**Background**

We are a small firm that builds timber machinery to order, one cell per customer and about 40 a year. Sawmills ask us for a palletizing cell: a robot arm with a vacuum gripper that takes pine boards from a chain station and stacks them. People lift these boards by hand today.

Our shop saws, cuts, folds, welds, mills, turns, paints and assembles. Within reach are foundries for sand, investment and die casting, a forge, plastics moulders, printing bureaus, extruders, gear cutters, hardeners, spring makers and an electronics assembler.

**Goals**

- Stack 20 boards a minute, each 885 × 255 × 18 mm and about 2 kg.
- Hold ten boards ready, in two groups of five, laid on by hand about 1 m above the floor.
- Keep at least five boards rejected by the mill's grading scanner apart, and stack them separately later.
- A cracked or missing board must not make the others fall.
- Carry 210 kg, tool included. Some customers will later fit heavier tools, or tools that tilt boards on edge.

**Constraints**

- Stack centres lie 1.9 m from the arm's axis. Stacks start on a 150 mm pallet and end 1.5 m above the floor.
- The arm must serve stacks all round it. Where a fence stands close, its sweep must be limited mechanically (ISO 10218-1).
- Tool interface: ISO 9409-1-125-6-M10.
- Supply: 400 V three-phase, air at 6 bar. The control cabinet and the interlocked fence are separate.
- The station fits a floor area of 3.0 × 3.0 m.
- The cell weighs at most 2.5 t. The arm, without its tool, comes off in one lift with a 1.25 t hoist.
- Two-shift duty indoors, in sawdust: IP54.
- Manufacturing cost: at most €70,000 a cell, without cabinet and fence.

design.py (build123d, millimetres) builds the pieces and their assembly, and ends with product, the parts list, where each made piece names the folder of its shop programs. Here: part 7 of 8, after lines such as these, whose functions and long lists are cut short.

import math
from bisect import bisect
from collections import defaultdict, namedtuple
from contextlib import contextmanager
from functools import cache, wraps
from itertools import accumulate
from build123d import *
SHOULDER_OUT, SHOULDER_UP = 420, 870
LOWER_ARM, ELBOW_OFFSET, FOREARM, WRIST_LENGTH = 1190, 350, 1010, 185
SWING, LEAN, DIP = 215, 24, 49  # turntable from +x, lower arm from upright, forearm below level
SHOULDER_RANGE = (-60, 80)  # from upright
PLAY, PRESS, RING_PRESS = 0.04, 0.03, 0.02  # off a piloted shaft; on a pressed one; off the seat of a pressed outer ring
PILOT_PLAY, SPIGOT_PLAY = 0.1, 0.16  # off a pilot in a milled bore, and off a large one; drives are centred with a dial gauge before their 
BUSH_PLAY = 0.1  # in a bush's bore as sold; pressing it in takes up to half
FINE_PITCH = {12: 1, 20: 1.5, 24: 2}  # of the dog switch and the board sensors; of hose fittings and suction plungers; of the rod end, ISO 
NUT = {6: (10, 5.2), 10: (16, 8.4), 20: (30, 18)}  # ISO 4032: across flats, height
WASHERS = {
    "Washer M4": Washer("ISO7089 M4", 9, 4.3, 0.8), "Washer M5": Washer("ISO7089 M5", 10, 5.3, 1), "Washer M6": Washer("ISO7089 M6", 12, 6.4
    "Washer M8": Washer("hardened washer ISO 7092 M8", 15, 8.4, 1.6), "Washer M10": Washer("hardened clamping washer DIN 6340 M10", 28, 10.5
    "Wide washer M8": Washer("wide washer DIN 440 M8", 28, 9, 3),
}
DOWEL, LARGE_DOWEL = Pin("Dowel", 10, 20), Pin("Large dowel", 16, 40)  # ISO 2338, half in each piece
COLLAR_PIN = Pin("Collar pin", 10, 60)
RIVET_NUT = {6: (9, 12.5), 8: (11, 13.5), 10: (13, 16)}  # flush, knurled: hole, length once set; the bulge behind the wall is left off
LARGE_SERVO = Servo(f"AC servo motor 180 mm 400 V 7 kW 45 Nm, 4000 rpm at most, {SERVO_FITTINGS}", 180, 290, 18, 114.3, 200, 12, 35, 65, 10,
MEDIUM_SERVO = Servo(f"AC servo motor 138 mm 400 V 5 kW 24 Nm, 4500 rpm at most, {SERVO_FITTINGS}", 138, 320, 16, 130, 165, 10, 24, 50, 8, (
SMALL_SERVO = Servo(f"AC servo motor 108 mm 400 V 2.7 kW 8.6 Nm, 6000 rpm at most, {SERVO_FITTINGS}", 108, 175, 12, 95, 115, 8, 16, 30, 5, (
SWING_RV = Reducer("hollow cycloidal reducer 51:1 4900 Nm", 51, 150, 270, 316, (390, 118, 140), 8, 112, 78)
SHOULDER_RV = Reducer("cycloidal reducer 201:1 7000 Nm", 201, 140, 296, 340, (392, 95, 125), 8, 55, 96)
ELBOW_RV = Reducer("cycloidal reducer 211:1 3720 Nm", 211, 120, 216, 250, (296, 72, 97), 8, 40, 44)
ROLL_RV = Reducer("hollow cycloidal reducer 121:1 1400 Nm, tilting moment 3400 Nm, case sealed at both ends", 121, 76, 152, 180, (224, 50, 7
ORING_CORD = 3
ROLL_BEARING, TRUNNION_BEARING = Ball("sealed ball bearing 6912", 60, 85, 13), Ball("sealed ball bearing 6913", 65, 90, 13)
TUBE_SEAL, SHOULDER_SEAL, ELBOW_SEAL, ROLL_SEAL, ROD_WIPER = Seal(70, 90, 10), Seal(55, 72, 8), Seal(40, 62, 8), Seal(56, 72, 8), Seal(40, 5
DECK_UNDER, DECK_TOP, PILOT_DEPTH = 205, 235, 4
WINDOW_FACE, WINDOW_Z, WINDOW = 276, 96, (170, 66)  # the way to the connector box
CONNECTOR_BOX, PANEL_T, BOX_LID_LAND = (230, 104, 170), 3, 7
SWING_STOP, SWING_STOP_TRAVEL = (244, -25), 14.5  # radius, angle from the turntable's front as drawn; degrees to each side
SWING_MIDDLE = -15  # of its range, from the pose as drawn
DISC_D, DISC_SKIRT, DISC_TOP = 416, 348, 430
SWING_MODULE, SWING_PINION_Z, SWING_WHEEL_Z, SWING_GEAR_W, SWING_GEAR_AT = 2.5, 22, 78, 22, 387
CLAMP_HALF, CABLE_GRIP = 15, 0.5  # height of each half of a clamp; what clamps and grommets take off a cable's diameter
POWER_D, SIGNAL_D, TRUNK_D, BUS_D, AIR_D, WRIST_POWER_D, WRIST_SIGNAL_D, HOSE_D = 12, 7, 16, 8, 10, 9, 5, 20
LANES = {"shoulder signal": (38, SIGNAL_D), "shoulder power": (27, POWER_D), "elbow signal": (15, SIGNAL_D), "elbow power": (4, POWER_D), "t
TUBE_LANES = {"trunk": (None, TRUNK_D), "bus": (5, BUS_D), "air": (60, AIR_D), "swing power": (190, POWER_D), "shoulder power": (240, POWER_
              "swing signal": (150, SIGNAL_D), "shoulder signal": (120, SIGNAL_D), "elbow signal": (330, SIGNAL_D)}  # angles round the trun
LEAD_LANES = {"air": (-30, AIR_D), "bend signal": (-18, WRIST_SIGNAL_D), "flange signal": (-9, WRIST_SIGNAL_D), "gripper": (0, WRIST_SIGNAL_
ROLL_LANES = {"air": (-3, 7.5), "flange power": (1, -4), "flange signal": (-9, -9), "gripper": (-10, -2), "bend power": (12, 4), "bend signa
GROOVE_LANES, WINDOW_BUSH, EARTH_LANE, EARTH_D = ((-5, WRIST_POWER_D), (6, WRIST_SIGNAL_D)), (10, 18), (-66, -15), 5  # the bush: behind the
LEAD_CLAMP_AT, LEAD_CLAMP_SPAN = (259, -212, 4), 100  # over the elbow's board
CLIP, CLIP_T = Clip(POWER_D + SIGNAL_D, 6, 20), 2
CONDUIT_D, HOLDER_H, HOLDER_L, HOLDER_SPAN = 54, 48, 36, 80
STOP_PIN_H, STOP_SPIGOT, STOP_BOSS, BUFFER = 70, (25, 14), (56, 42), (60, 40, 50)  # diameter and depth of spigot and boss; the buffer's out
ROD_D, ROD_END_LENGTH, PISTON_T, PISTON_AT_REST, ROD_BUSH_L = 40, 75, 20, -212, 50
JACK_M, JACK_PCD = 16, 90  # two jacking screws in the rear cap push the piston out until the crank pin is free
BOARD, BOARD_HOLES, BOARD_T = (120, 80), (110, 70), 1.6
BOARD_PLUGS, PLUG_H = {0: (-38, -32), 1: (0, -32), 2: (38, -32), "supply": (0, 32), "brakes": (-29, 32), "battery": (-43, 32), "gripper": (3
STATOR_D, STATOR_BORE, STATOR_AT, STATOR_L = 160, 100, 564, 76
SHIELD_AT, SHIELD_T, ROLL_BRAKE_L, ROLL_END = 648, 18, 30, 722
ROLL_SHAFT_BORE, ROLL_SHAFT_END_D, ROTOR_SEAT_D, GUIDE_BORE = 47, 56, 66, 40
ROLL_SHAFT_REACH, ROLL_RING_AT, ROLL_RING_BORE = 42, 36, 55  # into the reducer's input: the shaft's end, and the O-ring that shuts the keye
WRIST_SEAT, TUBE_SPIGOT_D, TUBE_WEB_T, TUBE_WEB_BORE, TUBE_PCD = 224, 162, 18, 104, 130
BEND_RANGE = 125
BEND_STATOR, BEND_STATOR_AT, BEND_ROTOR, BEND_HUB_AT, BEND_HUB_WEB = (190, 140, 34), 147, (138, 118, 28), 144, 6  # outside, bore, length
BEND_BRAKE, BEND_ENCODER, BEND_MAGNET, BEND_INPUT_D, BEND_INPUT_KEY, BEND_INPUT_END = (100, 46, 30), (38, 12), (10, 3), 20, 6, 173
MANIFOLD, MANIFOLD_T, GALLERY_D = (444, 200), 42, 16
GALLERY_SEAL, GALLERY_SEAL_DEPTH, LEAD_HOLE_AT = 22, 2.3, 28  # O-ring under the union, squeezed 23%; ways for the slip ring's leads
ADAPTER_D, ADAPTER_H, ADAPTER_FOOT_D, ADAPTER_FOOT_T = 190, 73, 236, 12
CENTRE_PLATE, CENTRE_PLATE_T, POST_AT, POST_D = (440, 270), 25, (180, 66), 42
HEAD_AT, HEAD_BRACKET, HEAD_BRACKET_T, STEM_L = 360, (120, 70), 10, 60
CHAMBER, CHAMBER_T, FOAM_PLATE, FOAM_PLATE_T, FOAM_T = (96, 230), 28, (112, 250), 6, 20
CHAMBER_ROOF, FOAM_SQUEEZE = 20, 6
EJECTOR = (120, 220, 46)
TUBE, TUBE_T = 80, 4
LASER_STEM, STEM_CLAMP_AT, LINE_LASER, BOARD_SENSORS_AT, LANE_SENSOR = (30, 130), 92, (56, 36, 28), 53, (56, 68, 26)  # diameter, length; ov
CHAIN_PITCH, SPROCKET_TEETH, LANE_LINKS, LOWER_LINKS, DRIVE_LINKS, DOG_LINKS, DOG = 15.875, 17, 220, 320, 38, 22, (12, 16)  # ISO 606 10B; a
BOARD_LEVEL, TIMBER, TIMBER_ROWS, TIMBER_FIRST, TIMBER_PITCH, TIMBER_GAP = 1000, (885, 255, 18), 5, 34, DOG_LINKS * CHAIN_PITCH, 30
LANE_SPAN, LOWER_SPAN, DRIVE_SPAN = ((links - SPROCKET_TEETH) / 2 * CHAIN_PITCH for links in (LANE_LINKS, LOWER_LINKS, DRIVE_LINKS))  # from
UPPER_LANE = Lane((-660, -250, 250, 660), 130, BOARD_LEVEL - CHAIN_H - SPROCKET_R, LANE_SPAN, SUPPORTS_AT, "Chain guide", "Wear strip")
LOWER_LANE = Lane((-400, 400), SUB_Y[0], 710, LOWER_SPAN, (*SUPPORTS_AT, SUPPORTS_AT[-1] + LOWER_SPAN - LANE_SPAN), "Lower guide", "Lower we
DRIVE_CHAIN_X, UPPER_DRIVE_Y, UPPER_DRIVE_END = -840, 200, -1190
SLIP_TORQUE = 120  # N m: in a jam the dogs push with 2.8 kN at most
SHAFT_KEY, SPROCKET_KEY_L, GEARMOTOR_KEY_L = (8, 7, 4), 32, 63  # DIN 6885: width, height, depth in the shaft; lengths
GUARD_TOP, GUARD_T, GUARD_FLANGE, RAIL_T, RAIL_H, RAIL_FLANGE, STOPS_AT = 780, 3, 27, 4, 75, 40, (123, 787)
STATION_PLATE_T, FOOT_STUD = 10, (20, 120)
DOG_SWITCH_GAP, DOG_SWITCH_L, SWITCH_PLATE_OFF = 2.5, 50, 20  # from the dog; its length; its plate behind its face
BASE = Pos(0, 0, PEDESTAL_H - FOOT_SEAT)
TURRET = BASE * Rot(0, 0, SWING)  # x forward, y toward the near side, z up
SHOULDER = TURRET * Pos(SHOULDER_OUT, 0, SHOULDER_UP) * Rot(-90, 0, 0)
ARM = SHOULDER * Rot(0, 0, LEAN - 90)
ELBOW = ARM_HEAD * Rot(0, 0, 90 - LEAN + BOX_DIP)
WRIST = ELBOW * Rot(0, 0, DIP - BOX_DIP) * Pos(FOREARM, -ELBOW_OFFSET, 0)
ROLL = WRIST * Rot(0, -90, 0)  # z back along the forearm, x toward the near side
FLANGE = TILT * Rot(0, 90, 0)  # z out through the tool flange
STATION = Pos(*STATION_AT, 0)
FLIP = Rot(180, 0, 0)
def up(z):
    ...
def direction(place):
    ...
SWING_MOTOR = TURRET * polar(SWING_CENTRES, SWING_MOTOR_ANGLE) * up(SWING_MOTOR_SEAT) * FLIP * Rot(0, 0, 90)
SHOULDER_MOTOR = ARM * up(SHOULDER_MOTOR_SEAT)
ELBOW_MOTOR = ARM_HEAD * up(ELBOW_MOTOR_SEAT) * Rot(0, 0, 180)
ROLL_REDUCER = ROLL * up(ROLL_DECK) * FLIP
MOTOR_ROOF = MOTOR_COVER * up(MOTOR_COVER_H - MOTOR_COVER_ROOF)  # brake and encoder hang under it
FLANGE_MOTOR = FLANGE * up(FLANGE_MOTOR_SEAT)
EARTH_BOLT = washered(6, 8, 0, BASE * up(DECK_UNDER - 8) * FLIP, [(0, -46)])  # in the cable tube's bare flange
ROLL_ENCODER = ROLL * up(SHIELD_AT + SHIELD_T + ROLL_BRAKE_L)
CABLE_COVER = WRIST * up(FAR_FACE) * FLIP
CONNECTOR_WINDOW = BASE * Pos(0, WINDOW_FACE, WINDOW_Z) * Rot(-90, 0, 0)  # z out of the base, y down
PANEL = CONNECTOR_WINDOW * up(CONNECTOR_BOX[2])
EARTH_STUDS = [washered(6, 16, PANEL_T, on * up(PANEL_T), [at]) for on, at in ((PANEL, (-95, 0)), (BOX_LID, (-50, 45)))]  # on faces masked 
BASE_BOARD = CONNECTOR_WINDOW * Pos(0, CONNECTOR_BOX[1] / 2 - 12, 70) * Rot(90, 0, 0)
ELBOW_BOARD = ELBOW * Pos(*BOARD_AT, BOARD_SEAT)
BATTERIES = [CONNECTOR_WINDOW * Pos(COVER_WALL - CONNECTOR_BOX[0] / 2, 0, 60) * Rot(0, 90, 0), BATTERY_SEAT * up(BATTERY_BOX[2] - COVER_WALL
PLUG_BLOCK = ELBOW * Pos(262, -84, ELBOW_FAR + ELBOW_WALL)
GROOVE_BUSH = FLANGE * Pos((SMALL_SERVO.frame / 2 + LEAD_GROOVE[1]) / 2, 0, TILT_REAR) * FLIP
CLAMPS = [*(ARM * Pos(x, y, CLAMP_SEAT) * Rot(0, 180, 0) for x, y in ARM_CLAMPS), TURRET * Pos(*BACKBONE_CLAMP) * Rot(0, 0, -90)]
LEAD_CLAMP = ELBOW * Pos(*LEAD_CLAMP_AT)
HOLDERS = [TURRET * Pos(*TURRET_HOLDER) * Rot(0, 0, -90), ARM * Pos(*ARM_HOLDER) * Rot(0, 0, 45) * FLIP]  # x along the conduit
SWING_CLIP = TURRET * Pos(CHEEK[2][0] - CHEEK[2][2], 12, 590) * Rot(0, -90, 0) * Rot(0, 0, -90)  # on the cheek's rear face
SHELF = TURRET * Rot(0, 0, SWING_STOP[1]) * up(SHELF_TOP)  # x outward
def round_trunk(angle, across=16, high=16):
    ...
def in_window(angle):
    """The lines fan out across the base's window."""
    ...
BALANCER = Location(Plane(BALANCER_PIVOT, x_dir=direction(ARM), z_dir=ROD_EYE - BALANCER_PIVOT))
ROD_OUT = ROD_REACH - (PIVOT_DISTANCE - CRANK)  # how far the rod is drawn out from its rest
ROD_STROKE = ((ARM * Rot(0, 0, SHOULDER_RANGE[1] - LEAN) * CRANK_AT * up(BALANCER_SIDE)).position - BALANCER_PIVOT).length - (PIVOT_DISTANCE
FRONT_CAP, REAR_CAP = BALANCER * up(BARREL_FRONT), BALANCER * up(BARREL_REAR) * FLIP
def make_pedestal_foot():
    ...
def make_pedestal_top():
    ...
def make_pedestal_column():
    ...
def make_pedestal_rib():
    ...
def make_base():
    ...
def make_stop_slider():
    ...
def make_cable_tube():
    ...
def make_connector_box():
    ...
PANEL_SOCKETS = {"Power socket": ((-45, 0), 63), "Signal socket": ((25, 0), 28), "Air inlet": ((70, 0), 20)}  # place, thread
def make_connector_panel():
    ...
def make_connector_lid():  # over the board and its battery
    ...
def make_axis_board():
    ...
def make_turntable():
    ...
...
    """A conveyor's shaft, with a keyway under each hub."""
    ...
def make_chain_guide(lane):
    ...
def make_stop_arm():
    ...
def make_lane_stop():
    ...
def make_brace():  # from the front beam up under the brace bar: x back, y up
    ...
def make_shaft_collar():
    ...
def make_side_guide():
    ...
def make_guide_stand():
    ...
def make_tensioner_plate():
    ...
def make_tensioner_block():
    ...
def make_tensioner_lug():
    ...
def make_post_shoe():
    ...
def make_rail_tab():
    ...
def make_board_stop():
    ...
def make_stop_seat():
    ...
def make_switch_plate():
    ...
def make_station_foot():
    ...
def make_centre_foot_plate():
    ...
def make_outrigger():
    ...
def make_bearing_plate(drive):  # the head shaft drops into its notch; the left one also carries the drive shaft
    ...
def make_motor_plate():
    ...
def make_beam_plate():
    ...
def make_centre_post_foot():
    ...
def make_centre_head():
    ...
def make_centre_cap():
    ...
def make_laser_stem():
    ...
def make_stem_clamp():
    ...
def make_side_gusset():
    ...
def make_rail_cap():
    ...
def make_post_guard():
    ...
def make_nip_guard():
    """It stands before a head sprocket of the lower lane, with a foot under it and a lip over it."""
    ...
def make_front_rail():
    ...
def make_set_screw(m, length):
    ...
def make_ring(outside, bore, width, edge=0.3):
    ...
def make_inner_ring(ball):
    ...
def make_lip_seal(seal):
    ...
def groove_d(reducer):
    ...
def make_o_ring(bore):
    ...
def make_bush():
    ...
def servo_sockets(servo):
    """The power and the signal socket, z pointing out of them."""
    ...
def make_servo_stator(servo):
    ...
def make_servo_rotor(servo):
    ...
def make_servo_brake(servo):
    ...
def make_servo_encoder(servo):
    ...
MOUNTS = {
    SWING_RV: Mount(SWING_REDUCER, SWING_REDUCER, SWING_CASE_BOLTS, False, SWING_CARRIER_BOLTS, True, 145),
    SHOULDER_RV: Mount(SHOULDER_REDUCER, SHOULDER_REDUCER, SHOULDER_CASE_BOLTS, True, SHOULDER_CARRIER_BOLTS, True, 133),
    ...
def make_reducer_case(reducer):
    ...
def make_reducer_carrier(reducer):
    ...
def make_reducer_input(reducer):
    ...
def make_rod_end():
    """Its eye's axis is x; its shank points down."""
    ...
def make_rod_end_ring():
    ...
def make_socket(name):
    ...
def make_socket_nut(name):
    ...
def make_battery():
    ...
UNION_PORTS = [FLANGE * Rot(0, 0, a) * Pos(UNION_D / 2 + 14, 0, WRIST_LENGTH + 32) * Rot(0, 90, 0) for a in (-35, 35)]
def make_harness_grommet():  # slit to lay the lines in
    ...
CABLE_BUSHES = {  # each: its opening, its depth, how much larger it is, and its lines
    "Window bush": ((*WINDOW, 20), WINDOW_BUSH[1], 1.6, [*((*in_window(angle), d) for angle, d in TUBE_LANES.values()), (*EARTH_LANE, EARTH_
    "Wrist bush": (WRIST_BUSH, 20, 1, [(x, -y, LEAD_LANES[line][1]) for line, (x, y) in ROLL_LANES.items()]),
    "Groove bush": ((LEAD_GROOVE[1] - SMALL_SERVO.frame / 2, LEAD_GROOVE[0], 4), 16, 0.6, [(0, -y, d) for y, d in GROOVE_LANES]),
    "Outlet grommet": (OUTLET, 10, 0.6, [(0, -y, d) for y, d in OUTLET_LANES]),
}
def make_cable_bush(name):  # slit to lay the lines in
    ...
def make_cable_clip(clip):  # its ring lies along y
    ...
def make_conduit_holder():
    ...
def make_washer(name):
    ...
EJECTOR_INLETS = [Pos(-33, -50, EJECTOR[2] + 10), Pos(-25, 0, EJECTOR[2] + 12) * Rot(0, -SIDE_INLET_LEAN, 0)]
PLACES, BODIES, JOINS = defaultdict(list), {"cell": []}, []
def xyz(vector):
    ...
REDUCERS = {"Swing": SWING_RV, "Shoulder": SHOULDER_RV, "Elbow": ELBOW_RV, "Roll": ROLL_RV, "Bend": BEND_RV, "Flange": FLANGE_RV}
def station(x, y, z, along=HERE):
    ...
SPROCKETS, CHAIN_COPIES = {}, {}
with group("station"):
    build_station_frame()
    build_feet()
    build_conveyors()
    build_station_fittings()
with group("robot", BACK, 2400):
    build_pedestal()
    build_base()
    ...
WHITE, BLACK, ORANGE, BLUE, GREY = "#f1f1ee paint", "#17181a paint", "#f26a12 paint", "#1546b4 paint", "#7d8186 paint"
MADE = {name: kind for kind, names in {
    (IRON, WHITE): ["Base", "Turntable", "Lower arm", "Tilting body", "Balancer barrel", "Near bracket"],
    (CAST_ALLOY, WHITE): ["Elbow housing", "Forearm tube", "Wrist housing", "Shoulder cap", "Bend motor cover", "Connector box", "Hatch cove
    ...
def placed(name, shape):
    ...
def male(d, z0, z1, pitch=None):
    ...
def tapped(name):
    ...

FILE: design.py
def bought_parts():
    """For each bought piece: what it is sold as, its finish and, where its drawn volume doesn't tell, its mass in kg."""
    parts = {name: ("ISO4762 " + name.split()[1], "zinc steel", 0) for name in PLACES if name.startswith("Screw M")}
    for servo in (LARGE_SERVO, MEDIUM_SERVO, SMALL_SERVO):
        parts |= {f"Servo {servo.frame} {part}": (servo.name, finish, share * servo.kg) for part, finish, share in (("stator", WHITE, 0.55), ("rotor", "steel", 0.22), ("brake", WHITE, 0.18), ("encoder", WHITE, 0.05))}
    for axis, reducer in REDUCERS.items():
        case, carrier = (0.57, 0.37) if reducer is ROLL_RV else (0.42, 0.55)  # shares of its mass
        parts |= {f"{axis} reducer {part}": (reducer.name, finish, share * reducer.kg) for part, finish, share in (("case", WHITE, case), ("carrier", "steel", carrier), ("input", "steel", 0))}
        if MOUNTS[reducer].o_ring:
            parts[f"{axis} O-ring"] = (f"ORING {groove_d(reducer):g}x{ORING_CORD}", "black rubber", 0)
    for ball in (ROLL_BEARING, TRUNNION_BEARING):
        parts |= {f"Bearing {ball.name[-4:]} {ring} ring": (f"{ball.name} C3", "steel", 0) for ring in ("inner", "outer")}  # both rings are pressed, so they have the wider clearance of ISO 5753
    for name, seal in (("Cable tube seal", TUBE_SEAL), ("Shoulder seal", SHOULDER_SEAL), ("Elbow seal", ELBOW_SEAL), ("Roll seal", ROLL_SEAL)):
        rubber = "NBR" if seal is TUBE_SEAL else "FKM"  # fluororubber where the lip runs at a motor's speed
        parts[name] = ("shaft seal {} {} x {} x {}".format(rubber, *seal), "black rubber", 0)
    for names, sold_as, finish, kgs in (
        (("Roll stator", "Roll rotor"), "frameless servo motor 160 mm 400 V 4 kW 14.5 Nm, 3500 rpm at most", "steel", (6, 2.2)),
        (("Roll brake", "Roll brake disc"), "spring-applied ring brake 24 V 25 W 20 Nm", "steel", (1.6, 0.4)),
        (("Roll encoder", "Roll encoder ring"), "hollow-shaft absolute encoder 5 V 0.5 W", "black plastic", (0.15, 0.1)),
        (("Bend stator", "Bend rotor"), "frameless servo motor 190 mm 400 V 2.3 kW 14 Nm, 3000 rpm at most", "steel", (2.9, 0.8)),
        (("Bend brake", "Bend brake disc"), "spring-applied brake 24 V 20 W 12 Nm, bore 20 with keyway", "steel", (1, 0.2)),
        (("Rod end", "Rod end ring"), "rod end with roller bearing 30 mm M24x2", "steel", (0, 0)),
        (("Union housing", "Union spindle"), "rotary union for air 10 bar with signal slip ring, ISO 9409-1-125", BLUE, (2.8, 3)),
        (("Flange bearing", "Flange bearing insert"), "flange bearing unit UCFL 206", "steel", (0.6, 0.3)),
        (("Idler sprocket", "Idler sprocket ring"), "idler sprocket 10B, 17 teeth, with sealed ball bearing, bore 16", "steel", (0, 0)),
        (("Upper gearmotor", "Upper gearmotor output"), f"worm gear motor 400 V 0.75 kW 30:1 for inverter duty, with 24 V brake, encoder and slip clutch set to {SLIP_TORQUE} Nm, hollow shaft 30 with keyway", GREY, (24, 1)),
        (("Lower gearmotor", "Lower gearmotor output"), "worm gear motor 400 V 0.55 kW 30:1, hollow shaft 30 with keyway", GREY, (15, 1)),
        (("Power socket", "Power socket nut"), "keyed panel socket M63, 500 V, 9 poles of 80 A, 11 of 30 A and earth", "zinc steel", (0.4, 0)),
        (("Signal socket", "Signal socket nut"), "keyed panel socket M28, 26 poles", "zinc steel", (0.08, 0)),
        (("Air inlet", "Air inlet nut"), "bulkhead air coupling M20 10 bar", "brass", (0, 0)),
    ):
        parts |= {name: (sold_as, finish, kg) for name, kg in zip(names, kgs)}
    return parts | {
        "Set screw M8x8": ("ISO4026 M8x8", "blackened steel", 0),
        "Grease plug": ("ISO4026 M10x10", "blackened steel", 0),
        "Blanking plug": ("ISO4026 M10x10", "blackened steel", 0),
        "Gallery plug": ("ISO4026 M20x20", "blackened steel", 0),
        "Jacking plug": (f"ISO4026 M{JACK_M}x16", "blackened steel", 0),
        **{f"Nut M{m}": (f"ISO4032 M{m}", "zinc steel", 0) for m in NUT},
        **{f"Rivet nut M{m}": (f"flush knurled rivet nut M{m}", "zinc steel", 0) for m in RIVET_NUT},
        **{name: (washer.sold_as, "zinc steel", 0) for name, washer in WASHERS.items()},
        **{pin.name: (f"ISO2338 {pin.d}x{pin.length}", "steel", 0) for pin in (DOWEL, LARGE_DOWEL, COLLAR_PIN)},
        "Stem nut": ("ISO4032 M20x1.5", "zinc steel", 0),
        "Manifold O-ring": (f"ORING {GALLERY_SEAL}x{ORING_CORD}", "black rubber", 0),
        "Roll shaft O-ring": (f"ORING {ROLL_RING_BORE}x{ORING_CORD}", "black rubber", 0),
        "Harness grommet": (f"slit rubber cable bush for three lines, for a hole of {HARNESS_INLET_D}", "black rubber", 0),
        **{name: (f"slit rubber cable bush with strain relief for {len(lanes)} lines", "black rubber", 0) for name, (*_, lanes) in CABLE_BUSHES.items()},
        "Cable clip": (f"rubber-lined P-clip DIN 3016 {CLIP.bore} mm", "zinc steel", 0),
        "Conduit holder": ("holder for corrugated conduit NW48, in which the conduit can turn", "black plastic", 0.15),
        "Buffer": ("hollow buffer {} x {} x {}, polyurethane rubber 90 Shore A".format(*BUFFER), "black rubber", 0),
        "Bend encoder": ("on-axis magnetic absolute encoder, multi-turn, 5 V 0.5 W", "black plastic", 0.03),
        "Encoder magnet": ("diametral encoder magnet {} x {}".format(*BEND_MAGNET), "steel", 0),
        "Roll key": ("low parallel key DIN 6885 8 x 5 x 22", "steel", 0),
        "Trunnion bush": ("self-lubricating bronze bush 30 x 36 x 30", "brass", 0),
        "Rod bush": (f"self-lubricating bronze bush 40 x 46 x {ROD_BUSH_L}", "brass", 0),
        "Rod wiper": ("rod wiper NBR {} x {} x {}".format(*ROD_WIPER), "black rubber", 0),
        "Encoder battery": ("encoder battery pack 3.6 V 4 Ah with fuse and plug", "black plastic", 0.08),
        "Plug block": ("plug block for three servo motors and their brake supply, 500 V 25 A", "black plastic", 0.4),
        "Slot nut": ("T-slot nut M8", "zinc steel", 0),
        "End cap": ("end cap for profile 40 x 100", "black plastic", 0.02),
        **{f"{post} cap": (f"ribbed insert for square tube {SECTIONS[post].w} x {TUBE_T}", "black plastic", 0.03) for post in ("Head post", "Inner post")},
        "Hose fitting": ("hose fitting M20x1.5 with sealing ring, for 20 mm hose", "aluminium", 0.04),
        "Ejector": ("twin vacuum ejector 6 bar, IO-Link 24 V: two circuits, each with its own nozzle, suction valve, blow-off valve, check valve, filter and vacuum switch", "aluminium", 1.9),
        "Suction stem": ("hollow non-rotating spring plunger M20x1.5 for suction heads", "steel", 0),  # drawn extended, as one piece
        "Sprocket": ("sprocket 10B, 17 teeth, bore 30 with keyway", "steel", 0),
        **{name: ("parallel key DIN 6885 {} x {} x {}".format(*SHAFT_KEY[:2], length), "steel", 0) for name, length in (("Sprocket key", SPROCKET_KEY_L), ("Gearmotor key", GEARMOTOR_KEY_L))},
        "Upper chain": (f"roller chain 10B, {LANE_LINKS} links with connecting link and a pusher dog every {DOG_LINKS}", "blackened steel", 3.6),
        "Lower chain": (f"roller chain 10B, {LOWER_LINKS} links with connecting link", "blackened steel", 4.8),
        "Drive chain": (f"roller chain 10B, {DRIVE_LINKS} links with connecting link", "blackened steel", 0.6),
        **{lane.strip: (f"T-profile guide for 10B chain, UHMW-PE, {SECTIONS[lane.guide].length} long", "black plastic", kg) for lane, kg in ((UPPER_LANE, 0.5), (LOWER_LANE, 0.8))},
        "Foot stud": ("ROD M{}x{}".format(*FOOT_STUD), "zinc steel", 0),
        "Board sensor": ("photoelectric sensor 24 V with background suppression and side optics, stud M12x1", "blackened steel", 0.15),
        "Line laser": ("line laser 24 V 1 mW, class 2", "black plastic", 0.1),
        "Lane sensor": ("photoelectric sensor 24 V with background suppression, in a metal block", "blackened steel", 0.25),
        "Scanner": ("laser distance sensor 24 V", "black plastic", 0.8),
        "Dog switch": ("inductive proximity switch M12x1 24 V, 4 mm range", "zinc steel", 0.03),
        "Switch nut": ("thin lock nut M12x1", "zinc steel", 0),
        "Timber board": ("pine board {} x {} x {}".format(*TIMBER), "pine", 2),
        "Stay spacer": ("spacer sleeve 6.6 x 12 x 5", "zinc steel", 0),
        "Terminal box": ("terminal box IP65 with 400 V supply socket", "black plastic", 1.2),
    }


def pieces():
    table = {name: {"folder": name.lower().replace(" ", "_"), "material": material, "finish": finish} for name, (material, finish) in MADE.items()}
    for name, (sold_as, finish, kg) in bought_parts().items():
        table[name] = {"bought": sold_as, "finish": finish, **({"grams": round(1000 * kg)} if kg else {})}
    for name, entry in table.items():
        if tapped(name):
            entry["threads"] = tapped(name)
    for name, (_, d) in PANEL_SOCKETS.items():
        table[name]["threads"] = [male(d, 0, -18, 1.5)]
        table[f"{name} nut"]["threads"] = [male(d, 0, 5, 1.5) | {"male": False}]
    table["Rod end"]["threads"] = [male(24, -ROD_END_LENGTH, -ROD_END_LENGTH - 40, FINE_PITCH[24])]
    table["Hose fitting"]["threads"] = [male(20, 0, -9, FINE_PITCH[20])]
    table["Dog switch"]["threads"] = [male(12, 0, -DOG_SWITCH_L, FINE_PITCH[12])]
    table["Board sensor"]["threads"] = [male(12, 0, -STATION_PLATE_T, FINE_PITCH[12])]
    table["Suction stem"]["threads"] = [male(20, 0, 30, FINE_PITCH[20]), male(20, -STEM_L, -STEM_L - CHAMBER_ROOF, FINE_PITCH[20])]
    for name in ("Harness grommet", "Buffer", *CABLE_BUSHES):
        table[name]["material"] = "rubber"
    table["Timber board"]["prop"] = True
    return table


# ================================================================ motion
def hinge(name, on, moves, at, span=None):
    return {"name": name, "type": "hinge", "on": on, "moves": moves, "at": list(at.position), "axis": list(direction(at)), **({"range": span} if span else {})}


BEND_POSE = 90 - DIP
AXES = [  # joint, on, moves, place, range, motor, rated and peak torque, speed
    ("swing", "cell", "turret", TURRET, [SWING_MIDDLE - 180, SWING_MIDDLE + 180], "Servo 138 {}-1", 3100, 9000, 120),
    ("shoulder", "turret", "lower arm", SHOULDER, [end - LEAN for end in SHOULDER_RANGE], "Servo 180 {}-1", 7000, 17500, 105),
    ("elbow", "lower arm", "elbow", ELBOW, [-120, 55], "Servo 138 {}-2", 3720, 9300, 110),
    ("roll", "elbow", "forearm", ROLL_REDUCER, [-350, 350], "Roll {}-1", 1380, 2500, 140),
    ("bend", "forearm", "tilt", WRIST, [-BEND_RANGE - BEND_POSE, BEND_RANGE - BEND_POSE], "Bend {}-1", 1340, 2500, 133),
    ("flange", "tilt", "tool", FLANGE, [-360, 360], "Servo 108 {}-1", 720, 1500, 200),
]
SPINDLES = [("swing input", "turret", TURRET), ("swing rotor", "turret", SWING_MOTOR * FLIP), ("shoulder rotor", "lower arm", SHOULDER_MOTOR), ("elbow rotor", "elbow", ELBOW_MOTOR), ("roll rotor", "forearm", ROLL_REDUCER),
            ("bend rotor", "forearm", WRIST), ("flange rotor", "tilt", FLANGE),
            ("balancer", "turret", BALANCER * Rot(0, 90, 0)), *((name, "cell", at) for name, at in SHAFTS.items()), *((f"idler {k}", "cell", at) for k, at in enumerate(IDLERS, 1))]
JOINTS = [*(hinge(*axis[:5]) for axis in AXES), *(hinge(name, on, name, at) for name, on, at in SPINDLES),
          {"name": "rod", "type": "slide", "on": "balancer", "moves": "rod", "at": list(FRONT_CAP.position), "axis": list(direction(BALANCER)), "range": [-ROD_OUT, ROD_STROKE - ROD_OUT]},
          hinge("swing stop", "cell", "swing stop", SHELF, [-SWING_STOP_TRAVEL, SWING_STOP_TRAVEL])]
DRIVES = [{"joint": joint, "by": [motor.format("stator"), motor.format("rotor")], "rated": rated, "peak": peak, "speed": speed, "brake": True} for joint, _, _, _, _, motor, rated, peak, speed in AXES]
DRIVES += [{"joint": "upper drive", "by": ["Upper gearmotor-1", "Upper gearmotor output-1"], "rated": 110, "peak": SLIP_TORQUE, "speed": 280, "brake": True},
           {"joint": "lower drive", "by": ["Lower gearmotor-1", "Lower gearmotor output-1"], "rated": 80, "peak": 160, "speed": 280}]


def reduced(follows, axis):
    return {"follows": follows, "drive": axis.lower(), "ratio": -REDUCERS[axis].ratio, "between": [f"{axis} reducer input-1", f"{axis} reducer carrier-1"], "unit": True}


def geared(follows, drive, ratio, *between):
    return {"follows": follows, "drive": drive, "ratio": ratio, "between": list(between)}


def chained(follows, wheel, drive, x):
    return {"follows": follows, "drive": drive, "between": [wheel, SPROCKETS[drive, x]], "belt": CHAIN_COPIES[x]}


COUPLES = [
    reduced("swing input", "Swing"), reduced("shoulder rotor", "Shoulder"), reduced("elbow rotor", "Elbow"),
    reduced("roll rotor", "Roll"), reduced("bend rotor", "Bend"), reduced("flange rotor", "Flange"),
    geared("swing rotor", "swing input", -SWING_WHEEL_Z / SWING_PINION_Z, "Swing pinion-1", "Swing wheel-1"),
    chained("upper head", SPROCKETS["upper head", DRIVE_CHAIN_X], "upper drive", DRIVE_CHAIN_X),
    *(chained(f"idler {k}", f"Idler sprocket-{k}", "upper head" if of is UPPER_LANE else "lower drive", x) for k, (of, x) in enumerate(CHAINS, 1)),
]


def reach(bearing, radius, height, tool_turn=0, roll=0):
    """The joints' values that put the wrist centre there, with the gripper level and turned so far from the station's edge."""
    out, rise, upper = radius - SHOULDER_OUT, height - SHOULDER.position.Z, math.hypot(FOREARM, ELBOW_OFFSET)
    span = math.hypot(out, rise)
    lean = math.pi / 2 - math.atan2(rise, out) - math.acos((LOWER_ARM ** 2 + span ** 2 - upper ** 2) / (2 * LOWER_ARM * span))
    dip = math.degrees(math.atan2(LOWER_ARM * math.cos(lean) - rise, out - LOWER_ARM * math.sin(lean)) + math.atan2(ELBOW_OFFSET, FOREARM)) - DIP
    swing, shoulder = bearing - SWING, math.degrees(lean) - LEAN
    values = {"swing": swing, "shoulder": shoulder, "elbow": dip - shoulder, "roll": roll, "bend": -dip, "flange": swing - tool_turn}
    return {joint: round(value, 2) for joint, value in values.items()}


def seen_from_base(x, y):
    """Bearing and radius of a place of the station."""
    at = station(x, y, 0).position
    return math.degrees(math.atan2(at.Y, at.X)) % 360, at.length


PICK = seen_from_base(0, TIMBER_FIRST + TIMBER[1] / 2 + TIMBER_PITCH)  # the heads take the first and the third row
SORT = seen_from_base((TIMBER[0] + TIMBER_GAP) / 2, LOWER_LANE.y + LOWER_SPAN - TIMBER[1] / 2 + HEAD_AT)  # the front left head's board lies over the lower lane's tail
PICK_HEIGHT = BOARD_LEVEL + TIMBER[2] + WRIST.position.Z - (HEADS[0] * CHAMBER_DROP).position.Z + FOAM_PLATE_T + FOAM_T - FOAM_SQUEEZE
SORT_HEIGHT = PICK_HEIGHT + LOWER_LANE.z - UPPER_LANE.z
STACK, STACK_HEIGHT, CARRY_HEIGHT = (45, 1900), 1250, 2000
FEED = round(360 * DOG_LINKS / SPROCKET_TEETH)  # it brings the second and the fourth row under the heads
# Press the heads on four boards, lower the good ones crosswise to the stack, lay a bad one on the lower lane and come straight back; the chains feed while the arm is away.
# The first and the last move only join this cycle of 8.8 s to the pose as drawn; boards and chains are drawn at rest
SHOW = [
    {"move": reach(*PICK, CARRY_HEIGHT), "seconds": 0.6},
    {"move": reach(*PICK, PICK_HEIGHT), "seconds": 0.6},
    {"move": reach(*PICK, PICK_HEIGHT), "seconds": 0.2},  # each head reports its vacuum
    {"move": reach(*PICK, CARRY_HEIGHT), "seconds": 0.6},
    {"move": reach(120, STACK[1], CARRY_HEIGHT, -45, roll=20) | {"upper drive": FEED / 2, "lower drive": FEED / 2}, "seconds": 1},
    {"move": reach(*STACK, CARRY_HEIGHT, -90) | {"upper drive": FEED, "lower drive": FEED}, "seconds": 1},
    {"move": reach(*STACK, STACK_HEIGHT, -90), "seconds": 0.7},
    {"move": reach(*STACK, STACK_HEIGHT, -90), "seconds": 0.2},  # blow off
    {"move": reach(*STACK, CARRY_HEIGHT, -90), "seconds": 0.7},
    {"move": reach(*SORT, CARRY_HEIGHT), "seconds": 1.1},
    {"move": reach(*SORT, SORT_HEIGHT), "seconds": 0.7},
    {"move": reach(*SORT, SORT_HEIGHT), "seconds": 0.2},  # blow off
    {"move": reach(*SORT, CARRY_HEIGHT), "seconds": 0.7},
    {"move": reach(*PICK, CARRY_HEIGHT), "seconds": 1.1},
    {"move": {axis[0]: 0 for axis in AXES}, "seconds": 0.6},
]


# ================================================================ cables and hoses
def gate(body, frame, at, heading, across=None):
    """A place on a harness's way: z is its heading, and the cables lie side by side in x and y."""
    plane = Plane(at, z_dir=heading) if across is None else Plane(at, x_dir=across, z_dir=heading)
    return body, frame * Location(plane)


def lane(gates, x=0, y=0):
    return [[body, xyz((at * Pos(x, y, 0)).position), xyz(direction(at))] for body, at in gates]


def via(body, frame, at, heading):
    return lane([gate(body, frame, at, heading)])


def plugged(body, socket):
    return lane([(body, socket * FLIP)])


def cable(d, *stretches, finish="black rubber"):
    return {"d": d, "finish": finish, "through": [point for stretch in stretches for point in stretch]}


X, Y, Z = Vector(1, 0, 0), Vector(0, 1, 0), Vector(0, 0, 1)
EARTH = "#7fb11b plastic"
THROUGH_WINDOW = [("cell", CONNECTOR_WINDOW * up(-z) * FLIP) for z in (WINDOW_BUSH[0], sum(WINDOW_BUSH))]
THROUGH_BASE = [gate("cell", BASE, (0, 95, WINDOW_Z), -Y, X), gate("cell", BASE, (0, 0, DECK_UNDER - 14), Z, X), gate("turret", BASE, (0, 0, DISC_TOP + 10), Z, X)]
THROUGH_CLAMP = [[gate(body, at, (way * x, 0, CLAMP_HALF), way * X, Y) for x in (-22, 22)] for body, at, way in zip(("lower arm", "lower arm", "turret"), CLAMPS, (-1, -1, 1))]
OVER_BACKBONE = [gate("turret", TURRET, (1, -5, 515), (0, -0.2, 1), X), *THROUGH_CLAMP[2]]

IN_HOLDER = [[gate(body, at, (x, 0, HOLDER_H), X, way * Y) for x in (-HOLDER_L / 2, HOLDER_L / 2)] for body, at, way in zip(("turret", "lower arm"), HOLDERS, (1, -1))]
CONDUIT = [*IN_HOLDER[0], gate("turret", TURRET, (-15, -520, 765), (0, -0.2, 1), X), gate("lower arm", ARM, (-28, -388, -387), (0.6, 0.6, 1), (-1, 1, 0)), *IN_HOLDER[1]]
CONDUIT_LANES = {"trunk": None, "shoulder signal": 20, "shoulder power": 65, "elbow signal": 330, "elbow power": 275, "bus": 160, "air": 210}  # angles round the trunk
ALONG_ARM = [*THROUGH_CLAMP[0], gate("lower arm", ARM, (480, -70, -150), X, Y), gate("lower arm", ARM, (740, -66, -150), X, Y), *THROUGH_CLAMP[1]]
ROUND_ELBOW_MOTOR = [gate("lower arm", ARM, (1090, -175, -260), (3, -4, -2), (4, 3, 0)), gate("lower arm", ARM, (1310, -185, -335), (4, 3, 0), (-3, 4, 0))]  # a loop for the elbow's whole range
INTO_ELBOW = [gate("elbow", ELBOW, (*HARNESS_INLET, -170), Z, Y), gate("elbow", ELBOW, (*HARNESS_INLET, -52), Z, Y), gate("elbow", ELBOW, (HARNESS_INLET[0] + 58, HARNESS_INLET[1], 4), X, Y)]
THROUGH_ROLL = [gate(body, ROLL, (0, 0, z), -Z, X) for body, z in (("elbow", ROLL_END + 50), ("elbow", ROLL_END), ("forearm", GUIDE_FRONT - 2))]
THROUGH_LEAD_CLAMP = [gate("elbow", LEAD_CLAMP, (x, 0, CLAMP_HALF), X, Y) for x in (-12, 12)]
THROUGH_WRIST_BUSH = [gate("forearm", ROLL, (0, 0, z), -Z, X) for z in (WRIST_SEAT + 2, WRIST_SEAT - 21)]
TO_FAR_SIDE = [gate("forearm", WRIST, (-166, 0, -52), (1, 0, -5), (5, 0, 1)), gate("forearm", WRIST, (-135, 0, -99), (5, 0, -3), (3, 0, 5))]
FLANGE_COILS = [[((-74, -22, -136), (1, -0.2, 0)), ((-8, -54, -134), (1, 0.1, -0.1)), ((46, -2, -136), (-0.3, 1, 0)), ((21, 20, -128), (-1, 0.1, 0.5)), ((1, 3, -79), (-0.1, -0.4, 1))],
                [((-62, -13, -131), (1, -1, 0.1)), ((1, -34, -131), (1, 0.1, 0)), ((36, -4, -137), (-0.1, 1, -0.1)), ((10, 34, -134), (-1, 0, 0.3)), ((-4, 9, -86), (0.1, -0.1, 1))]]  # power, signal


def in_base(line):
    """The trunk lies in the middle of the cable tube, the others round it."""
    angle = TUBE_LANES[line][0]
    x, y = in_window(angle)
    return lane(THROUGH_WINDOW, x, -y) + lane(THROUGH_BASE, *round_trunk(angle))


def over_shoulder(line):
    return in_base(line) + lane(OVER_BACKBONE, LANES[line][0]) + lane(CONDUIT, *round_trunk(CONDUIT_LANES[line]))


def in_clip(body, at, clip, d, side, way):
    """One of a clip's two lines, at the ring's inner or outer side."""
    return via(body, at, (clip.reach + side * (clip.bore - d) / 2, 0, clip.bore / 2 + CLIP_T), way * Y)


def from_socket(name, x=0, y=0):
    return via("cell", PANEL * Pos(*PANEL_SOCKETS[name][0], 0), (x, y, PANEL_T - 18), -Z)


def at_board(body, board, plug, heading=(0, -0.5, 1)):
    return via(body, board, (*BOARD_PLUGS[plug], BOARD_T + PLUG_H), heading)


def to_servo(body, at, servo, k):
    return plugged(body, at * servo_sockets(servo)[k])


def arm_cables():
    block = lambda x, z: via("elbow", PLUG_BLOCK, (x, -43, z), -Y)
    block_rear = lambda y, z: via("elbow", PLUG_BLOCK, (-28, y, z), -X)
    up_to_elbow = lambda line: over_shoulder(line) + lane(ALONG_ARM, LANES[line][0]) + lane(ROUND_ELBOW_MOTOR + INTO_ELBOW, *INLET_LANES[line])
    in_elbow = lambda at, heading: via("elbow", ELBOW, at, heading)
    in_wrist = lambda at, heading: via("forearm", WRIST, at, heading)
    through_roll = lambda line: lane(THROUGH_LEAD_CLAMP, LEAD_LANES[line][0]) + lane(THROUGH_ROLL + THROUGH_WRIST_BUSH, *ROLL_LANES[line])
    down_forearm = lambda line: through_roll(line) + lane(TO_FAR_SIDE, *ROLL_LANES[line])

    def behind_clamp(line):
        """From the board, back under the clamp and up into it."""
        y = LEAD_CLAMP_AT[1] + LEAD_LANES[line][0]
        return in_elbow((243, y, -23), -X) + in_elbow((224, y, -2), Z)

    def to_union(k):
        """Out along the bend axis, and in a free loop to the rotary union."""
        y, side = OUTLET_LANES[k][0], 2 * k - 1
        out = [point for z in (-8, 2) for point in via("forearm", CABLE_COVER, (0, -y, OUTLET_H + z), Z)]
        return (in_wrist((-46, y, -121), (1, 0, -0.15)) + out + via("tilt", FLANGE, (222, side * 28, 58), (0, side * 0.45, 1)) + via("tilt", FLANGE, (186, side * 104, 182), (-0.55, side * 0.1, 0.8))
                + plugged("tilt", UNION_PORTS[k]))

    def to_bend_motor(k):
        """Through the near arm into the cover: power to the stator, and signals over it to the encoder."""
        y = (-4, 6)[k]
        way = in_wrist((-166, y, 60), (1, 0, 5)) + in_wrist((-134, y, 114), (5, 0, 2))
        if not k:
            return way + in_wrist((-115, y, 140), Z) + in_wrist((-BEND_STATOR[0] / 2, y, 170), (12, 0, 5))
        return way + in_wrist((-114, y, 146), Z) + in_wrist((-88, 3, 185), X) + in_wrist((-54, 0, 185.5), X) + in_wrist((-BEND_ENCODER[0] / 2, 0, 185.5), X)

    def to_flange_motor(k):
        """In a coil under the far cover, through the trunnion, and along the tilting body's groove to the motor's rear."""
        y, side = GROOVE_LANES[k][0], 2 * k - 1
        coil = [point for at in FLANGE_COILS[k] for point in in_wrist(*at)]
        bush = [point for z in (-16, 0) for point in via("tilt", GROOVE_BUSH, (0, -y, z), Z)]
        return coil + bush + via("tilt", FLANGE, (47, side * 27, -88), (-1, side * 0.8, -0.5)) + to_servo("tilt", FLANGE_MOTOR, SMALL_SERVO, k)

    cables = [cable(CONDUIT_D, lane(CONDUIT))]
    for k, (d, kind, starts) in enumerate(((POWER_D, "power", [from_socket("Power socket", *at) for at in ((0, -16), (16, 0), (0, 16))]), (SIGNAL_D, "signal", [at_board("cell", BASE_BOARD, n) for n in range(3)]))):
        cables += [
            cable(d, starts[0], in_base(f"swing {kind}"), in_clip("turret", SWING_CLIP, CLIP, d, 1 - 2 * k, 1), via("turret", TURRET, (84, -18 - 10 * k, 647 + 58 * k), (-1, 0.2, 0.7)), to_servo("turret", SWING_MOTOR, MEDIUM_SERVO, k)),
            cable(d, starts[1], over_shoulder(f"shoulder {kind}"), via("lower arm", ARM, (176, -66, -310 - 30 * k), (0, 0.7, -0.7)), to_servo("lower arm", SHOULDER_MOTOR, LARGE_SERVO, k)),
            cable(d, starts[2], over_shoulder(f"elbow {kind}"), lane(ALONG_ARM, LANES[f"elbow {kind}"][0]), via("lower arm", ARM, (1042, -30 + 14 * k, -295 - 50 * k), -Z), to_servo("lower arm", ELBOW_MOTOR, MEDIUM_SERVO, k)),
        ]
    stud = lambda k, heading: via("cell", EARTH_STUDS[k].places[0], (0, 0, -13), heading)
    return cables + [
        cable(TRUNK_D, from_socket("Power socket"), up_to_elbow("trunk"), in_elbow((204, -194, -7), (1, 0.9, -0.2)), via("elbow", PLUG_BLOCK, (-12, -43, 40), Y)),
        cable(BUS_D, from_socket("Signal socket", 0, -6), up_to_elbow("bus"), at_board("elbow", ELBOW_BOARD, "supply", (1, 0.3, -1))),
        cable(SIGNAL_D, from_socket("Signal socket", 0, 4), at_board("cell", BASE_BOARD, "supply", (-0.2, -0.5, -1))),
        cable(AIR_D, from_socket("Air inlet"), up_to_elbow("air"), in_elbow((196, -242, 7), X), down_forearm("air"), to_union(0), finish=GREY),
        cable(WRIST_POWER_D, block(18, 50), in_elbow((341, -175, 8), (1, 0.3, 0)), via("elbow", ROLL, (0, ROLL_LEAD_AT, ROLL_END), -Z), via("elbow", ROLL, (0, ROLL_LEAD_AT, STATOR_AT + STATOR_L), -Z)),
        cable(WRIST_POWER_D, block_rear(-30, 52), in_elbow((200, -150, 13), -Y), through_roll("bend power"), to_bend_motor(0)),
        cable(WRIST_POWER_D, block_rear(-18, 44), in_elbow((188, -152, 6), -Y), down_forearm("flange power"), to_flange_motor(0)),
        cable(WRIST_SIGNAL_D, at_board("elbow", ELBOW_BOARD, 2, (0.6, 0.2, 1)), via("elbow", ROLL, (14, 16, 818), (0.1, 0.9, -1)), via("elbow", ROLL, (12, 68, ROLL_END + 6), -Z), via("elbow", ROLL_ENCODER, (12, 48.5, 8), -Y)),
        cable(WRIST_SIGNAL_D, at_board("elbow", ELBOW_BOARD, 0, (-1, 0.2, 0.5)), in_elbow((222, -236, -3), (0, 0.3, 1)), through_roll("bend signal"), to_bend_motor(1)),
        cable(WRIST_SIGNAL_D, at_board("elbow", ELBOW_BOARD, 1, (-0.6, 0.6, 0.6)), behind_clamp("flange signal"), down_forearm("flange signal"), to_flange_motor(1)),
        cable(WRIST_SIGNAL_D, at_board("elbow", ELBOW_BOARD, "gripper", (-0.6, -0.6, 0.6)), behind_clamp("gripper"), down_forearm("gripper"), to_union(1), finish=GREY),
        cable(3, via("elbow", ROLL, (12, 68, ROLL_END + 6), (-1, 0, -0.3)), via("elbow", ROLL, (-10, 62, SHIELD_AT + SHIELD_T + ROLL_BRAKE_L), -Z)),  # the roll brake's branch
        cable(3, in_wrist((-88, 3, 185), (1, 0.6, 0)), via("forearm", MOTOR_ROOF * Rot(0, 0, 160), (BEND_BRAKE[0] / 2, 0, -4), -X)),  # the bend brake's branch
        cable(EARTH_D, from_socket("Power socket", -18, 0), lane(THROUGH_WINDOW, EARTH_LANE[0], -EARTH_LANE[1]), via("cell", EARTH_BOLT.places[0], (0, -6, 2.5), Y), finish=EARTH),
        cable(EARTH_D, from_socket("Power socket", -16, 16), via("cell", PANEL, (-78, 8, -33), (-2, -1, 0)), stud(0, Z), finish=EARTH),
        cable(EARTH_D, from_socket("Power socket", -20, -16), stud(1, Z), finish=EARTH),
        cable(4, from_socket("Power socket", 16, -18), at_board("cell", BASE_BOARD, "brakes", (-0.2, -0.5, -1))),  # the brake rail, to each board
        cable(4, block(12, 30), in_elbow((278, -160, -12), -Y), at_board("elbow", ELBOW_BOARD, "brakes", (-1, -0.2, -0.6))),
        cable(3, via("cell", BATTERIES[0], (0, 8, 18), Z), at_board("cell", BASE_BOARD, "battery", (0.5, 0, -1))),
        cable(3, via("elbow", BATTERIES[1], (0, 0, 18), Z), via("elbow", ELBOW, (276, -50, 44), -Y), via("elbow", ELBOW, (239, -128, 44), (-0.3, -1, -0.4)), at_board("elbow", ELBOW_BOARD, "battery", (0, -0.5, -1))),
    ]


def gripper_hoses():
    hoses = []
    for ejector, top, side, heads in zip(EJECTORS, MANIFOLD_PORTS[::2], MANIFOLD_PORTS[1::2], (HEADS[2:], HEADS[1::-1])):
        inlets = [plugged("tool", ejector * inlet) for inlet in EJECTOR_INLETS]
        hoses += [cable(HOSE_D, via("tool", top, (0, 0, 18), Z), via("tool", ejector, (-108, -25, 214), (5, -2, 0)), inlets[0], finish=GREY), cable(HOSE_D, via("tool", side, (0, 0, 18), Z), inlets[1], finish=GREY)]
        hoses += [cable(16, via("tool", ejector, (0, s * EJECTOR[1] / 2, 23), s * Y), via("tool", ejector, (0, s * (HEAD_AT - 100), 23), s * Y), plugged("tool", head * up(30)), finish=GREY) for s, head in zip((-1, 1), heads)]
        lead = [((0, LEAD_HOLE_AT, CENTRE_PLATE_T + ADAPTER_H + MANIFOLD_T), -Z), ((0, LEAD_HOLE_AT, 60), -Z), ((60, 45, -18), X), ((205, 66, -18), X), ((262, 70, 50), Z), ((293, 70, 82), X)]  # from the slip ring, under the centre plate
        hoses += [cable(WRIST_SIGNAL_D, *(via("tool", ejector * Pos(-HEAD_X, 0, 0), *point) for point in lead), plugged("tool", ejector * Pos(-30, 70, EJECTOR[2])))]
    return hoses


def station_cables():
    at = lambda point, heading: via("cell", STATION, point, heading)
    into_box = lambda k, x=0: via("cell", TERMINAL_BOX, (x, 138, 26 + 10 * k), -Y)
    across = lambda k: at((-600, 150, 326 - 6 * k), -X) + at((-1050 - 10 * k, 150, 296 - 6 * k), -X) + into_box(k)
    on_centre_post = [via("cell", BOARD_SENSORS[0], (0, 14, 30), Y), via("cell", BOARD_SENSORS[1], (0, 14, 30), Y), via("cell", LINE_LASER_AT, (17, LINE_LASER[1] / 2, 8), Y) + at((40, -92, 930), (1, 0, -2))]
    return [
        cable(EARTH_D, via("cell", TERMINAL_BOX, (22, 138, 14), Y), via("cell", STATION_EARTH_BOLT.places[0], (0, -6, 2.6), Y), finish=EARTH),
        cable(10, via("cell", UPPER_GEARMOTOR, (0, 400, 198), Y), at((-1240, 135, 315), (1, -1, 0)), into_box(5)),
        cable(7, via("cell", UPPER_GEARMOTOR, (-18, 400, 198), Y), at((-1240, 160, 300), (1, -1, 0)), into_box(5, -16)),
        cable(5, via("cell", DOG_SWITCH, (0, 0, -DOG_SWITCH_L - 8), -Z), at((-775, 190, 820), -Z), at((-790, 175, 400), -Z), at((-900, 162, 296), -X), at((-1050, 162, 284), -X), into_box(0, -14)),
        cable(10, via("cell", LOWER_GEARMOTOR, (0, 250, 108), Y), at((670, 40, 336), (0, 1, -0.1)), at((590, 156, 332), -X), at((480, 150, 330), -X), across(0)),
        *(cable(5, start, at((x, -100, 846), -Z), at((x, -132, 786), -Z), at((x, -132, 706), -Z), *(at((12 * k - 12, -121, z), -Z) for z in (600, 440)), at((-120, 150, 320 - 6 * k), -X), across(k + 1))
          for k, (start, x) in enumerate(zip(on_centre_post, (-104, 98, 112)))),
        *(cable(5, via("cell", sensor, (-LANE_SENSOR[0] / 2, 0, 8 + 8 * k), -X), *(at((x, 22 - 8 * k, 820), -X) for x in (2 * k * STOPS_AT[0] - 240, -840)), at((-880, 22 - 8 * k, 760), -Z),
                at((-880 - 8 * k, 150, 420), (0, 1, -3)), at((-1060 - 10 * k, 174, 290 - 8 * k), -X), into_box(1 + k, -14)) for k, sensor in enumerate(LANE_SENSORS)),
        cable(5, via("cell", SCANNER, (0, 43, 50), Y), at((1112, 560, 1020), -Z), at((1112, 420, 480), (0, -1, -3)), at((900, 150, 302), -X), across(4)),
    ]


if __name__ == "__main__":
    assembly = Compound(children=[
        *placed("Pedestal foot", make_pedestal_foot()),  # Pedestal foot
        *placed("Pedestal column", make_pedestal_column()),  # Pedestal column
        *placed("Pedestal rib", make_pedestal_rib()),  # Pedestal rib
        *placed("Pedestal top", make_pedestal_top()),  # Pedestal top
        *placed("Base", make_base()),  # Base
        *placed("Turntable", make_turntable()),  # Turntable
        *placed("Swing wheel", make_swing_wheel()),  # Swing wheel
        *placed("Cable tube", make_cable_tube()),  # Cable tube
        *placed("Connector box", make_connector_box()),  # Connector box
        *placed("Axis board", make_axis_board()),  # Axis board
        *placed("Connector panel", make_connector_panel()),  # Connector panel
        *placed("Connector lid", make_connector_lid()),  # Connector lid
        *placed("Swing pinion", make_swing_pinion()),  # Swing pinion
        *placed("Shoulder cap", make_shoulder_cap()),  # Shoulder cap
        *placed("Hatch cover", make_hatch_cover()),  # Hatch cover
        *placed("Lower arm", make_lower_arm()),  # Lower arm
        *placed("Stop pin", make_stop_pin()),  # Stop pin
        *placed("Stop slider", make_stop_slider()),  # Stop slider
        *placed("Harness clamp", make_harness_clamp()),  # Harness clamp
        *placed("Lead clamp", make_harness_clamp(True)),  # Lead clamp
        *placed("Near bracket", make_near_bracket()),  # Near bracket
        *placed("Balancer barrel", make_balancer_barrel()),  # Balancer barrel
        *placed("Trunnion pin", make_trunnion_pin()),  # Trunnion pin
        *placed("Balancer front cap", make_balancer_front_cap()),  # Balancer front cap
        *placed("Outer spring", make_balancer_spring("Outer spring")),  # Outer spring
        *placed("Middle spring", make_balancer_spring("Middle spring")),  # Middle spring
        *placed("Inner spring", make_balancer_spring("Inner spring")),  # Inner spring
        *placed("Core spring", make_balancer_spring("Core spring")),  # Core spring
        *placed("Balancer piston", make_balancer_piston()),  # Balancer piston
        *placed("Balancer rod", make_balancer_rod()),  # Balancer rod
        *placed("Rod collar", make_rod_collar()),  # Rod collar
        *placed("Balancer rear cap", make_balancer_rear_cap()),  # Balancer rear cap
        *placed("Crank pin", make_crank_pin()),  # Crank pin
        *placed("Far bracket", make_far_bracket()),  # Far bracket
        *placed("Elbow housing", make_elbow_housing()),  # Elbow housing
        *placed("Roll motor housing", make_roll_motor_housing()),  # Roll motor housing
        *placed("Roll shaft", make_roll_shaft()),  # Roll shaft
        *placed("Roll end shield", make_roll_end_shield()),  # Roll end shield
        *placed("Roll front cap", make_roll_front_cap()),  # Roll front cap
        *placed("Roll cable guide", make_roll_cable_guide()),  # Roll cable guide
        *placed("Battery box", make_battery_box()),  # Battery box
        *placed("Elbow side cover", make_elbow_side_cover()),  # Elbow side cover
        *placed("Elbow drum", make_elbow_drum()),  # Elbow drum
        *placed("Drum lid", make_drum_lid()),  # Drum lid
        *placed("Elbow lid", make_elbow_lid()),  # Elbow lid
        *placed("Wrist housing", make_wrist_housing()),  # Wrist housing
        *placed("Tilting body", make_tilting_body()),  # Tilting body
        *placed("Tool flange", make_tool_flange()),  # Tool flange
        *placed("Tilt cover", make_tilt_cover()),  # Tilt cover
        *placed("Wrist trunnion", make_wrist_trunnion()),  # Wrist trunnion
        *placed("Bend motor cover", make_bend_motor_cover()),  # Bend motor cover
        *placed("Bend rotor hub", make_bend_rotor_hub()),  # Bend rotor hub
        *placed("Forearm tube", make_forearm_tube()),  # Forearm tube
        *placed("Cable cover", make_cable_cover()),  # Cable cover
        *placed("Side cover gasket", make_gasket("Side cover gasket")),  # Side cover gasket
        *placed("Drum gasket", make_gasket("Drum gasket")),  # Drum gasket
        *placed("Lid gasket", make_gasket("Lid gasket")),  # Lid gasket
        *placed("Battery box gasket", make_gasket("Battery box gasket")),  # Battery box gasket
        *placed("Tilt cover gasket", make_gasket("Tilt cover gasket")),  # Tilt cover gasket
        *placed("Cable cover gasket", make_gasket("Cable cover gasket")),  # Cable cover gasket
        *placed("Cross beam", make_cross_beam()),  # Cross beam
        *placed("Inner beam", make_inner_beam()),  # Inner beam
        *placed("Long beam", make_long_beam()),  # Long beam
        *placed("Joint plate", make_joint_plate()),  # Joint plate
        *placed("Side beam", make_side_beam()),  # Side beam
        *placed("Centre plate", make_centre_plate()),  # Centre plate
        *placed("Gripper adapter", make_gripper_adapter()),  # Gripper adapter
        *placed("Manifold post", make_manifold_post()),  # Manifold post
        *placed("Manifold", make_manifold()),  # Manifold
        *placed("Head bracket", make_head_bracket()),  # Head bracket
        *placed("Suction chamber", make_suction_chamber()),  # Suction chamber
        *placed("Foam plate", make_foam_plate()),  # Foam plate
        *placed("Suction foam", make_suction_foam()),  # Suction foam
        *placed("Frame post", make_frame_post()),  # Frame post
        *placed("Side tube", make_length("Side tube")),  # Side tube
        *placed("Head post", make_head_post()),  # Head post
        *placed("Rail post", make_length("Rail post")),  # Rail post
        *placed("Side rail", make_side_rail()),  # Side rail
        *placed("Bearing plate", make_bearing_plate(False)),  # Bearing plate
        *placed("Drive plate", make_bearing_plate(True)),  # Drive plate
        *placed("Motor plate", make_motor_plate()),  # Motor plate
        *placed("Outrigger", make_outrigger()),  # Outrigger
        *placed("Post shoe", make_post_shoe()),  # Post shoe
        *placed("Station foot", make_station_foot()),  # Station foot
        *placed("Cross tube", make_length("Cross tube")),  # Cross tube
        *placed("Guide support", make_length("Guide support")),  # Guide support
        *placed("Top tube", make_top_tube()),  # Top tube
        *placed("Lower support", make_length("Lower support")),  # Lower support
        *placed("Tensioner plate", make_tensioner_plate()),  # Tensioner plate
        *placed("Tensioner lug", make_tensioner_lug()),  # Tensioner lug
        *placed("Tensioner block", make_tensioner_block()),  # Tensioner block
        *placed("Guide stand", make_guide_stand()),  # Guide stand
        *placed("Side guide", make_side_guide()),  # Side guide
        *placed("Divider", make_length("Divider")),  # Divider
        *placed("Sill", make_length("Sill")),  # Sill
        *placed("Front beam", make_front_beam()),  # Front beam
        *placed("Foot hanger", make_foot_hanger()),  # Foot hanger
        *placed("Centre foot", make_centre_foot()),  # Centre foot
        *placed("Centre foot plate", make_centre_foot_plate()),  # Centre foot plate
        *placed("Inner post", make_inner_post()),  # Inner post
        *placed("Rear post", make_length("Rear post")),  # Rear post
        *placed("Guide rod", make_length("Guide rod")),  # Guide rod
        *placed("Inner tube", make_inner_tube()),  # Inner tube
        *placed("Chain guide", make_chain_guide(UPPER_LANE)),  # Chain guide
        *placed("Lower guide", make_chain_guide(LOWER_LANE)),  # Lower guide
        *placed("Support post", make_length("Support post")),  # Support post
        *placed("Brace bar", make_length("Brace bar")),  # Brace bar
        *placed("Brace", make_brace()),  # Brace
        *placed("Stop arm", make_stop_arm()),  # Stop arm
        *placed("Lane stop", make_lane_stop()),  # Lane stop
        *placed("Nip guard", make_nip_guard()),  # Nip guard
        *placed("Shaft collar", make_shaft_collar()),  # Shaft collar
        *placed("Post sleeve", make_length("Post sleeve")),  # Post sleeve
        *placed("Upper drive shaft", make_shaft("upper drive")),  # Upper drive shaft
        *placed("Head shaft", make_shaft("upper head")),  # Head shaft
        *placed("Lower shaft", make_shaft("lower drive")),  # Lower shaft
        *placed("Front rail", make_front_rail()),  # Front rail
        *placed("Beam plate", make_beam_plate()),  # Beam plate
        *placed("Post guard", make_post_guard()),  # Post guard
        *placed("Board stop", make_board_stop()),  # Board stop
        *placed("Stop seat", make_stop_seat()),  # Stop seat
        *placed("Switch plate", make_switch_plate()),  # Switch plate
        *placed("Side gusset", make_side_gusset()),  # Side gusset
        *placed("Rail tab", make_rail_tab()),  # Rail tab
        *placed("Rail cap", make_rail_cap()),  # Rail cap
        *placed("Centre post foot", make_centre_post_foot()),  # Centre post foot
        *placed("Centre post", make_centre_post()),  # Centre post
        *placed("Centre head", make_centre_head()),  # Centre head
        *placed("Centre cap", make_centre_cap()),  # Centre cap
        *placed("Laser stem", make_laser_stem()),  # Laser stem
        *placed("Stem clamp", make_stem_clamp()),  # Stem clamp
        *placed("Swing reducer case", make_reducer_case(SWING_RV)),  # Swing reducer case
        *placed("Swing reducer carrier", make_reducer_carrier(SWING_RV)),  # Swing reducer carrier
        *placed("Swing reducer input", make_reducer_input(SWING_RV)),  # Swing reducer input
        *placed("Swing O-ring", make_o_ring(groove_d(SWING_RV))),  # Swing O-ring
        *placed("Cable tube seal", make_lip_seal(TUBE_SEAL)),  # Cable tube seal
        *placed("Encoder battery", make_battery()),  # Encoder battery
        *placed("Washer M4", make_washer("Washer M4")),  # Washer M4
        *placed("Washer M5", make_washer("Washer M5")),  # Washer M5
        *placed("Power socket", make_socket("Power socket")),  # Power socket
        *placed("Power socket nut", make_socket_nut("Power socket")),  # Power socket nut
        *placed("Signal socket", make_socket("Signal socket")),  # Signal socket
        *placed("Signal socket nut", make_socket_nut("Signal socket")),  # Signal socket nut
        *placed("Air inlet", make_socket("Air inlet")),  # Air inlet
        *placed("Air inlet nut", make_socket_nut("Air inlet")),  # Air inlet nut
        *placed("Servo 138 stator", make_servo_stator(MEDIUM_SERVO)),  # Servo 138 stator
        *placed("Servo 138 brake", make_servo_brake(MEDIUM_SERVO)),  # Servo 138 brake
        *placed("Servo 138 encoder", make_servo_encoder(MEDIUM_SERVO)),  # Servo 138 encoder
        *placed("Servo 138 rotor", make_servo_rotor(MEDIUM_SERVO)),  # Servo 138 rotor
        *placed("Grease plug", make_set_screw(10, 10)),  # Grease plug
        *placed("Blanking plug", make_set_screw(10, 10)),  # Blanking plug
        *placed("Jacking plug", make_set_screw(JACK_M, 16)),  # Jacking plug

        *placed("Shoulder reducer case", make_reducer_case(SHOULDER_RV)),  # Shoulder reducer case
        *placed("Shoulder reducer carrier", make_reducer_carrier(SHOULDER_RV)),  # Shoulder reducer carrier
        *placed("Shoulder reducer input", make_reducer_input(SHOULDER_RV)),  # Shoulder reducer input
        *placed("Shoulder O-ring", make_o_ring(groove_d(SHOULDER_RV))),  # Shoulder O-ring
        *placed("Shoulder seal", make_lip_seal(SHOULDER_SEAL)),  # Shoulder seal
        *placed("Elbow seal", make_lip_seal(ELBOW_SEAL)),  # Elbow seal
        *placed("Roll seal", make_lip_seal(ROLL_SEAL)),  # Roll seal
        *placed("Rod wiper", make_lip_seal(ROD_WIPER)),  # Rod wiper
        *placed("Servo 180 stator", make_servo_stator(LARGE_SERVO)),  # Servo 180 stator
        *placed("Servo 180 brake", make_servo_brake(LARGE_SERVO)),  # Servo 180 brake
        *placed("Servo 180 encoder", make_servo_encoder(LARGE_SERVO)),  # Servo 180 encoder
        *placed("Servo 180 rotor", make_servo_rotor(LARGE_SERVO)),  # Servo 180 rotor
        *placed("Buffer", make_ring(BUFFER[0], BUFFER[1] - 0.6, BUFFER[2], 2)),  # Buffer
        *placed("Trunnion bush", make_bush()),  # Trunnion bush
        *placed("Rod bush", make_ring(ROD_D + 6 + PRESS, ROD_D + BUSH_PLAY, ROD_BUSH_L)),  # Rod bush
        *placed("Rod end", make_rod_end()),  # Rod end
        *placed("Rod end ring", make_rod_end_ring()),  # Rod end ring
        *placed("Harness grommet", make_harness_grommet()),  # Harness grommet
        *placed("Window bush", make_cable_bush("Window bush")),  # Window bush
        *placed("Wrist bush", make_cable_bush("Wrist bush")),  # Wrist bush
        *placed("Groove bush", make_cable_bush("Groove bush")),  # Groove bush
        *placed("Outlet grommet", make_cable_bush("Outlet grommet")),  # Outlet grommet
        *placed("Cable clip", make_cable_clip(CLIP)),  # Cable clip
        *placed("Conduit holder", make_conduit_holder()),  # Conduit holder
        *placed("Elbow reducer case", make_reducer_case(ELBOW_RV)),  # Elbow reducer case
        *placed("Elbow reducer carrier", make_reducer_carrier(ELBOW_RV)),  # Elbow reducer carrier
        *placed("Elbow reducer input", make_reducer_input(ELBOW_RV)),  # Elbow reducer input
        *placed("Elbow O-ring", make_o_ring(groove_d(ELBOW_RV))),  # Elbow O-ring
        *placed("Roll stator", make_ring(STATOR_D - PILOT_PLAY, STATOR_BORE, STATOR_L)),  # Roll stator
        *placed("Roll rotor", make_ring(STATOR_BORE - 2, ROTOR_SEAT_D, STATOR_L)),  # Roll rotor
        *placed("Bearing 6912 inner ring", make_inner_ring(ROLL_BEARING)),  # Bearing 6912 inner ring
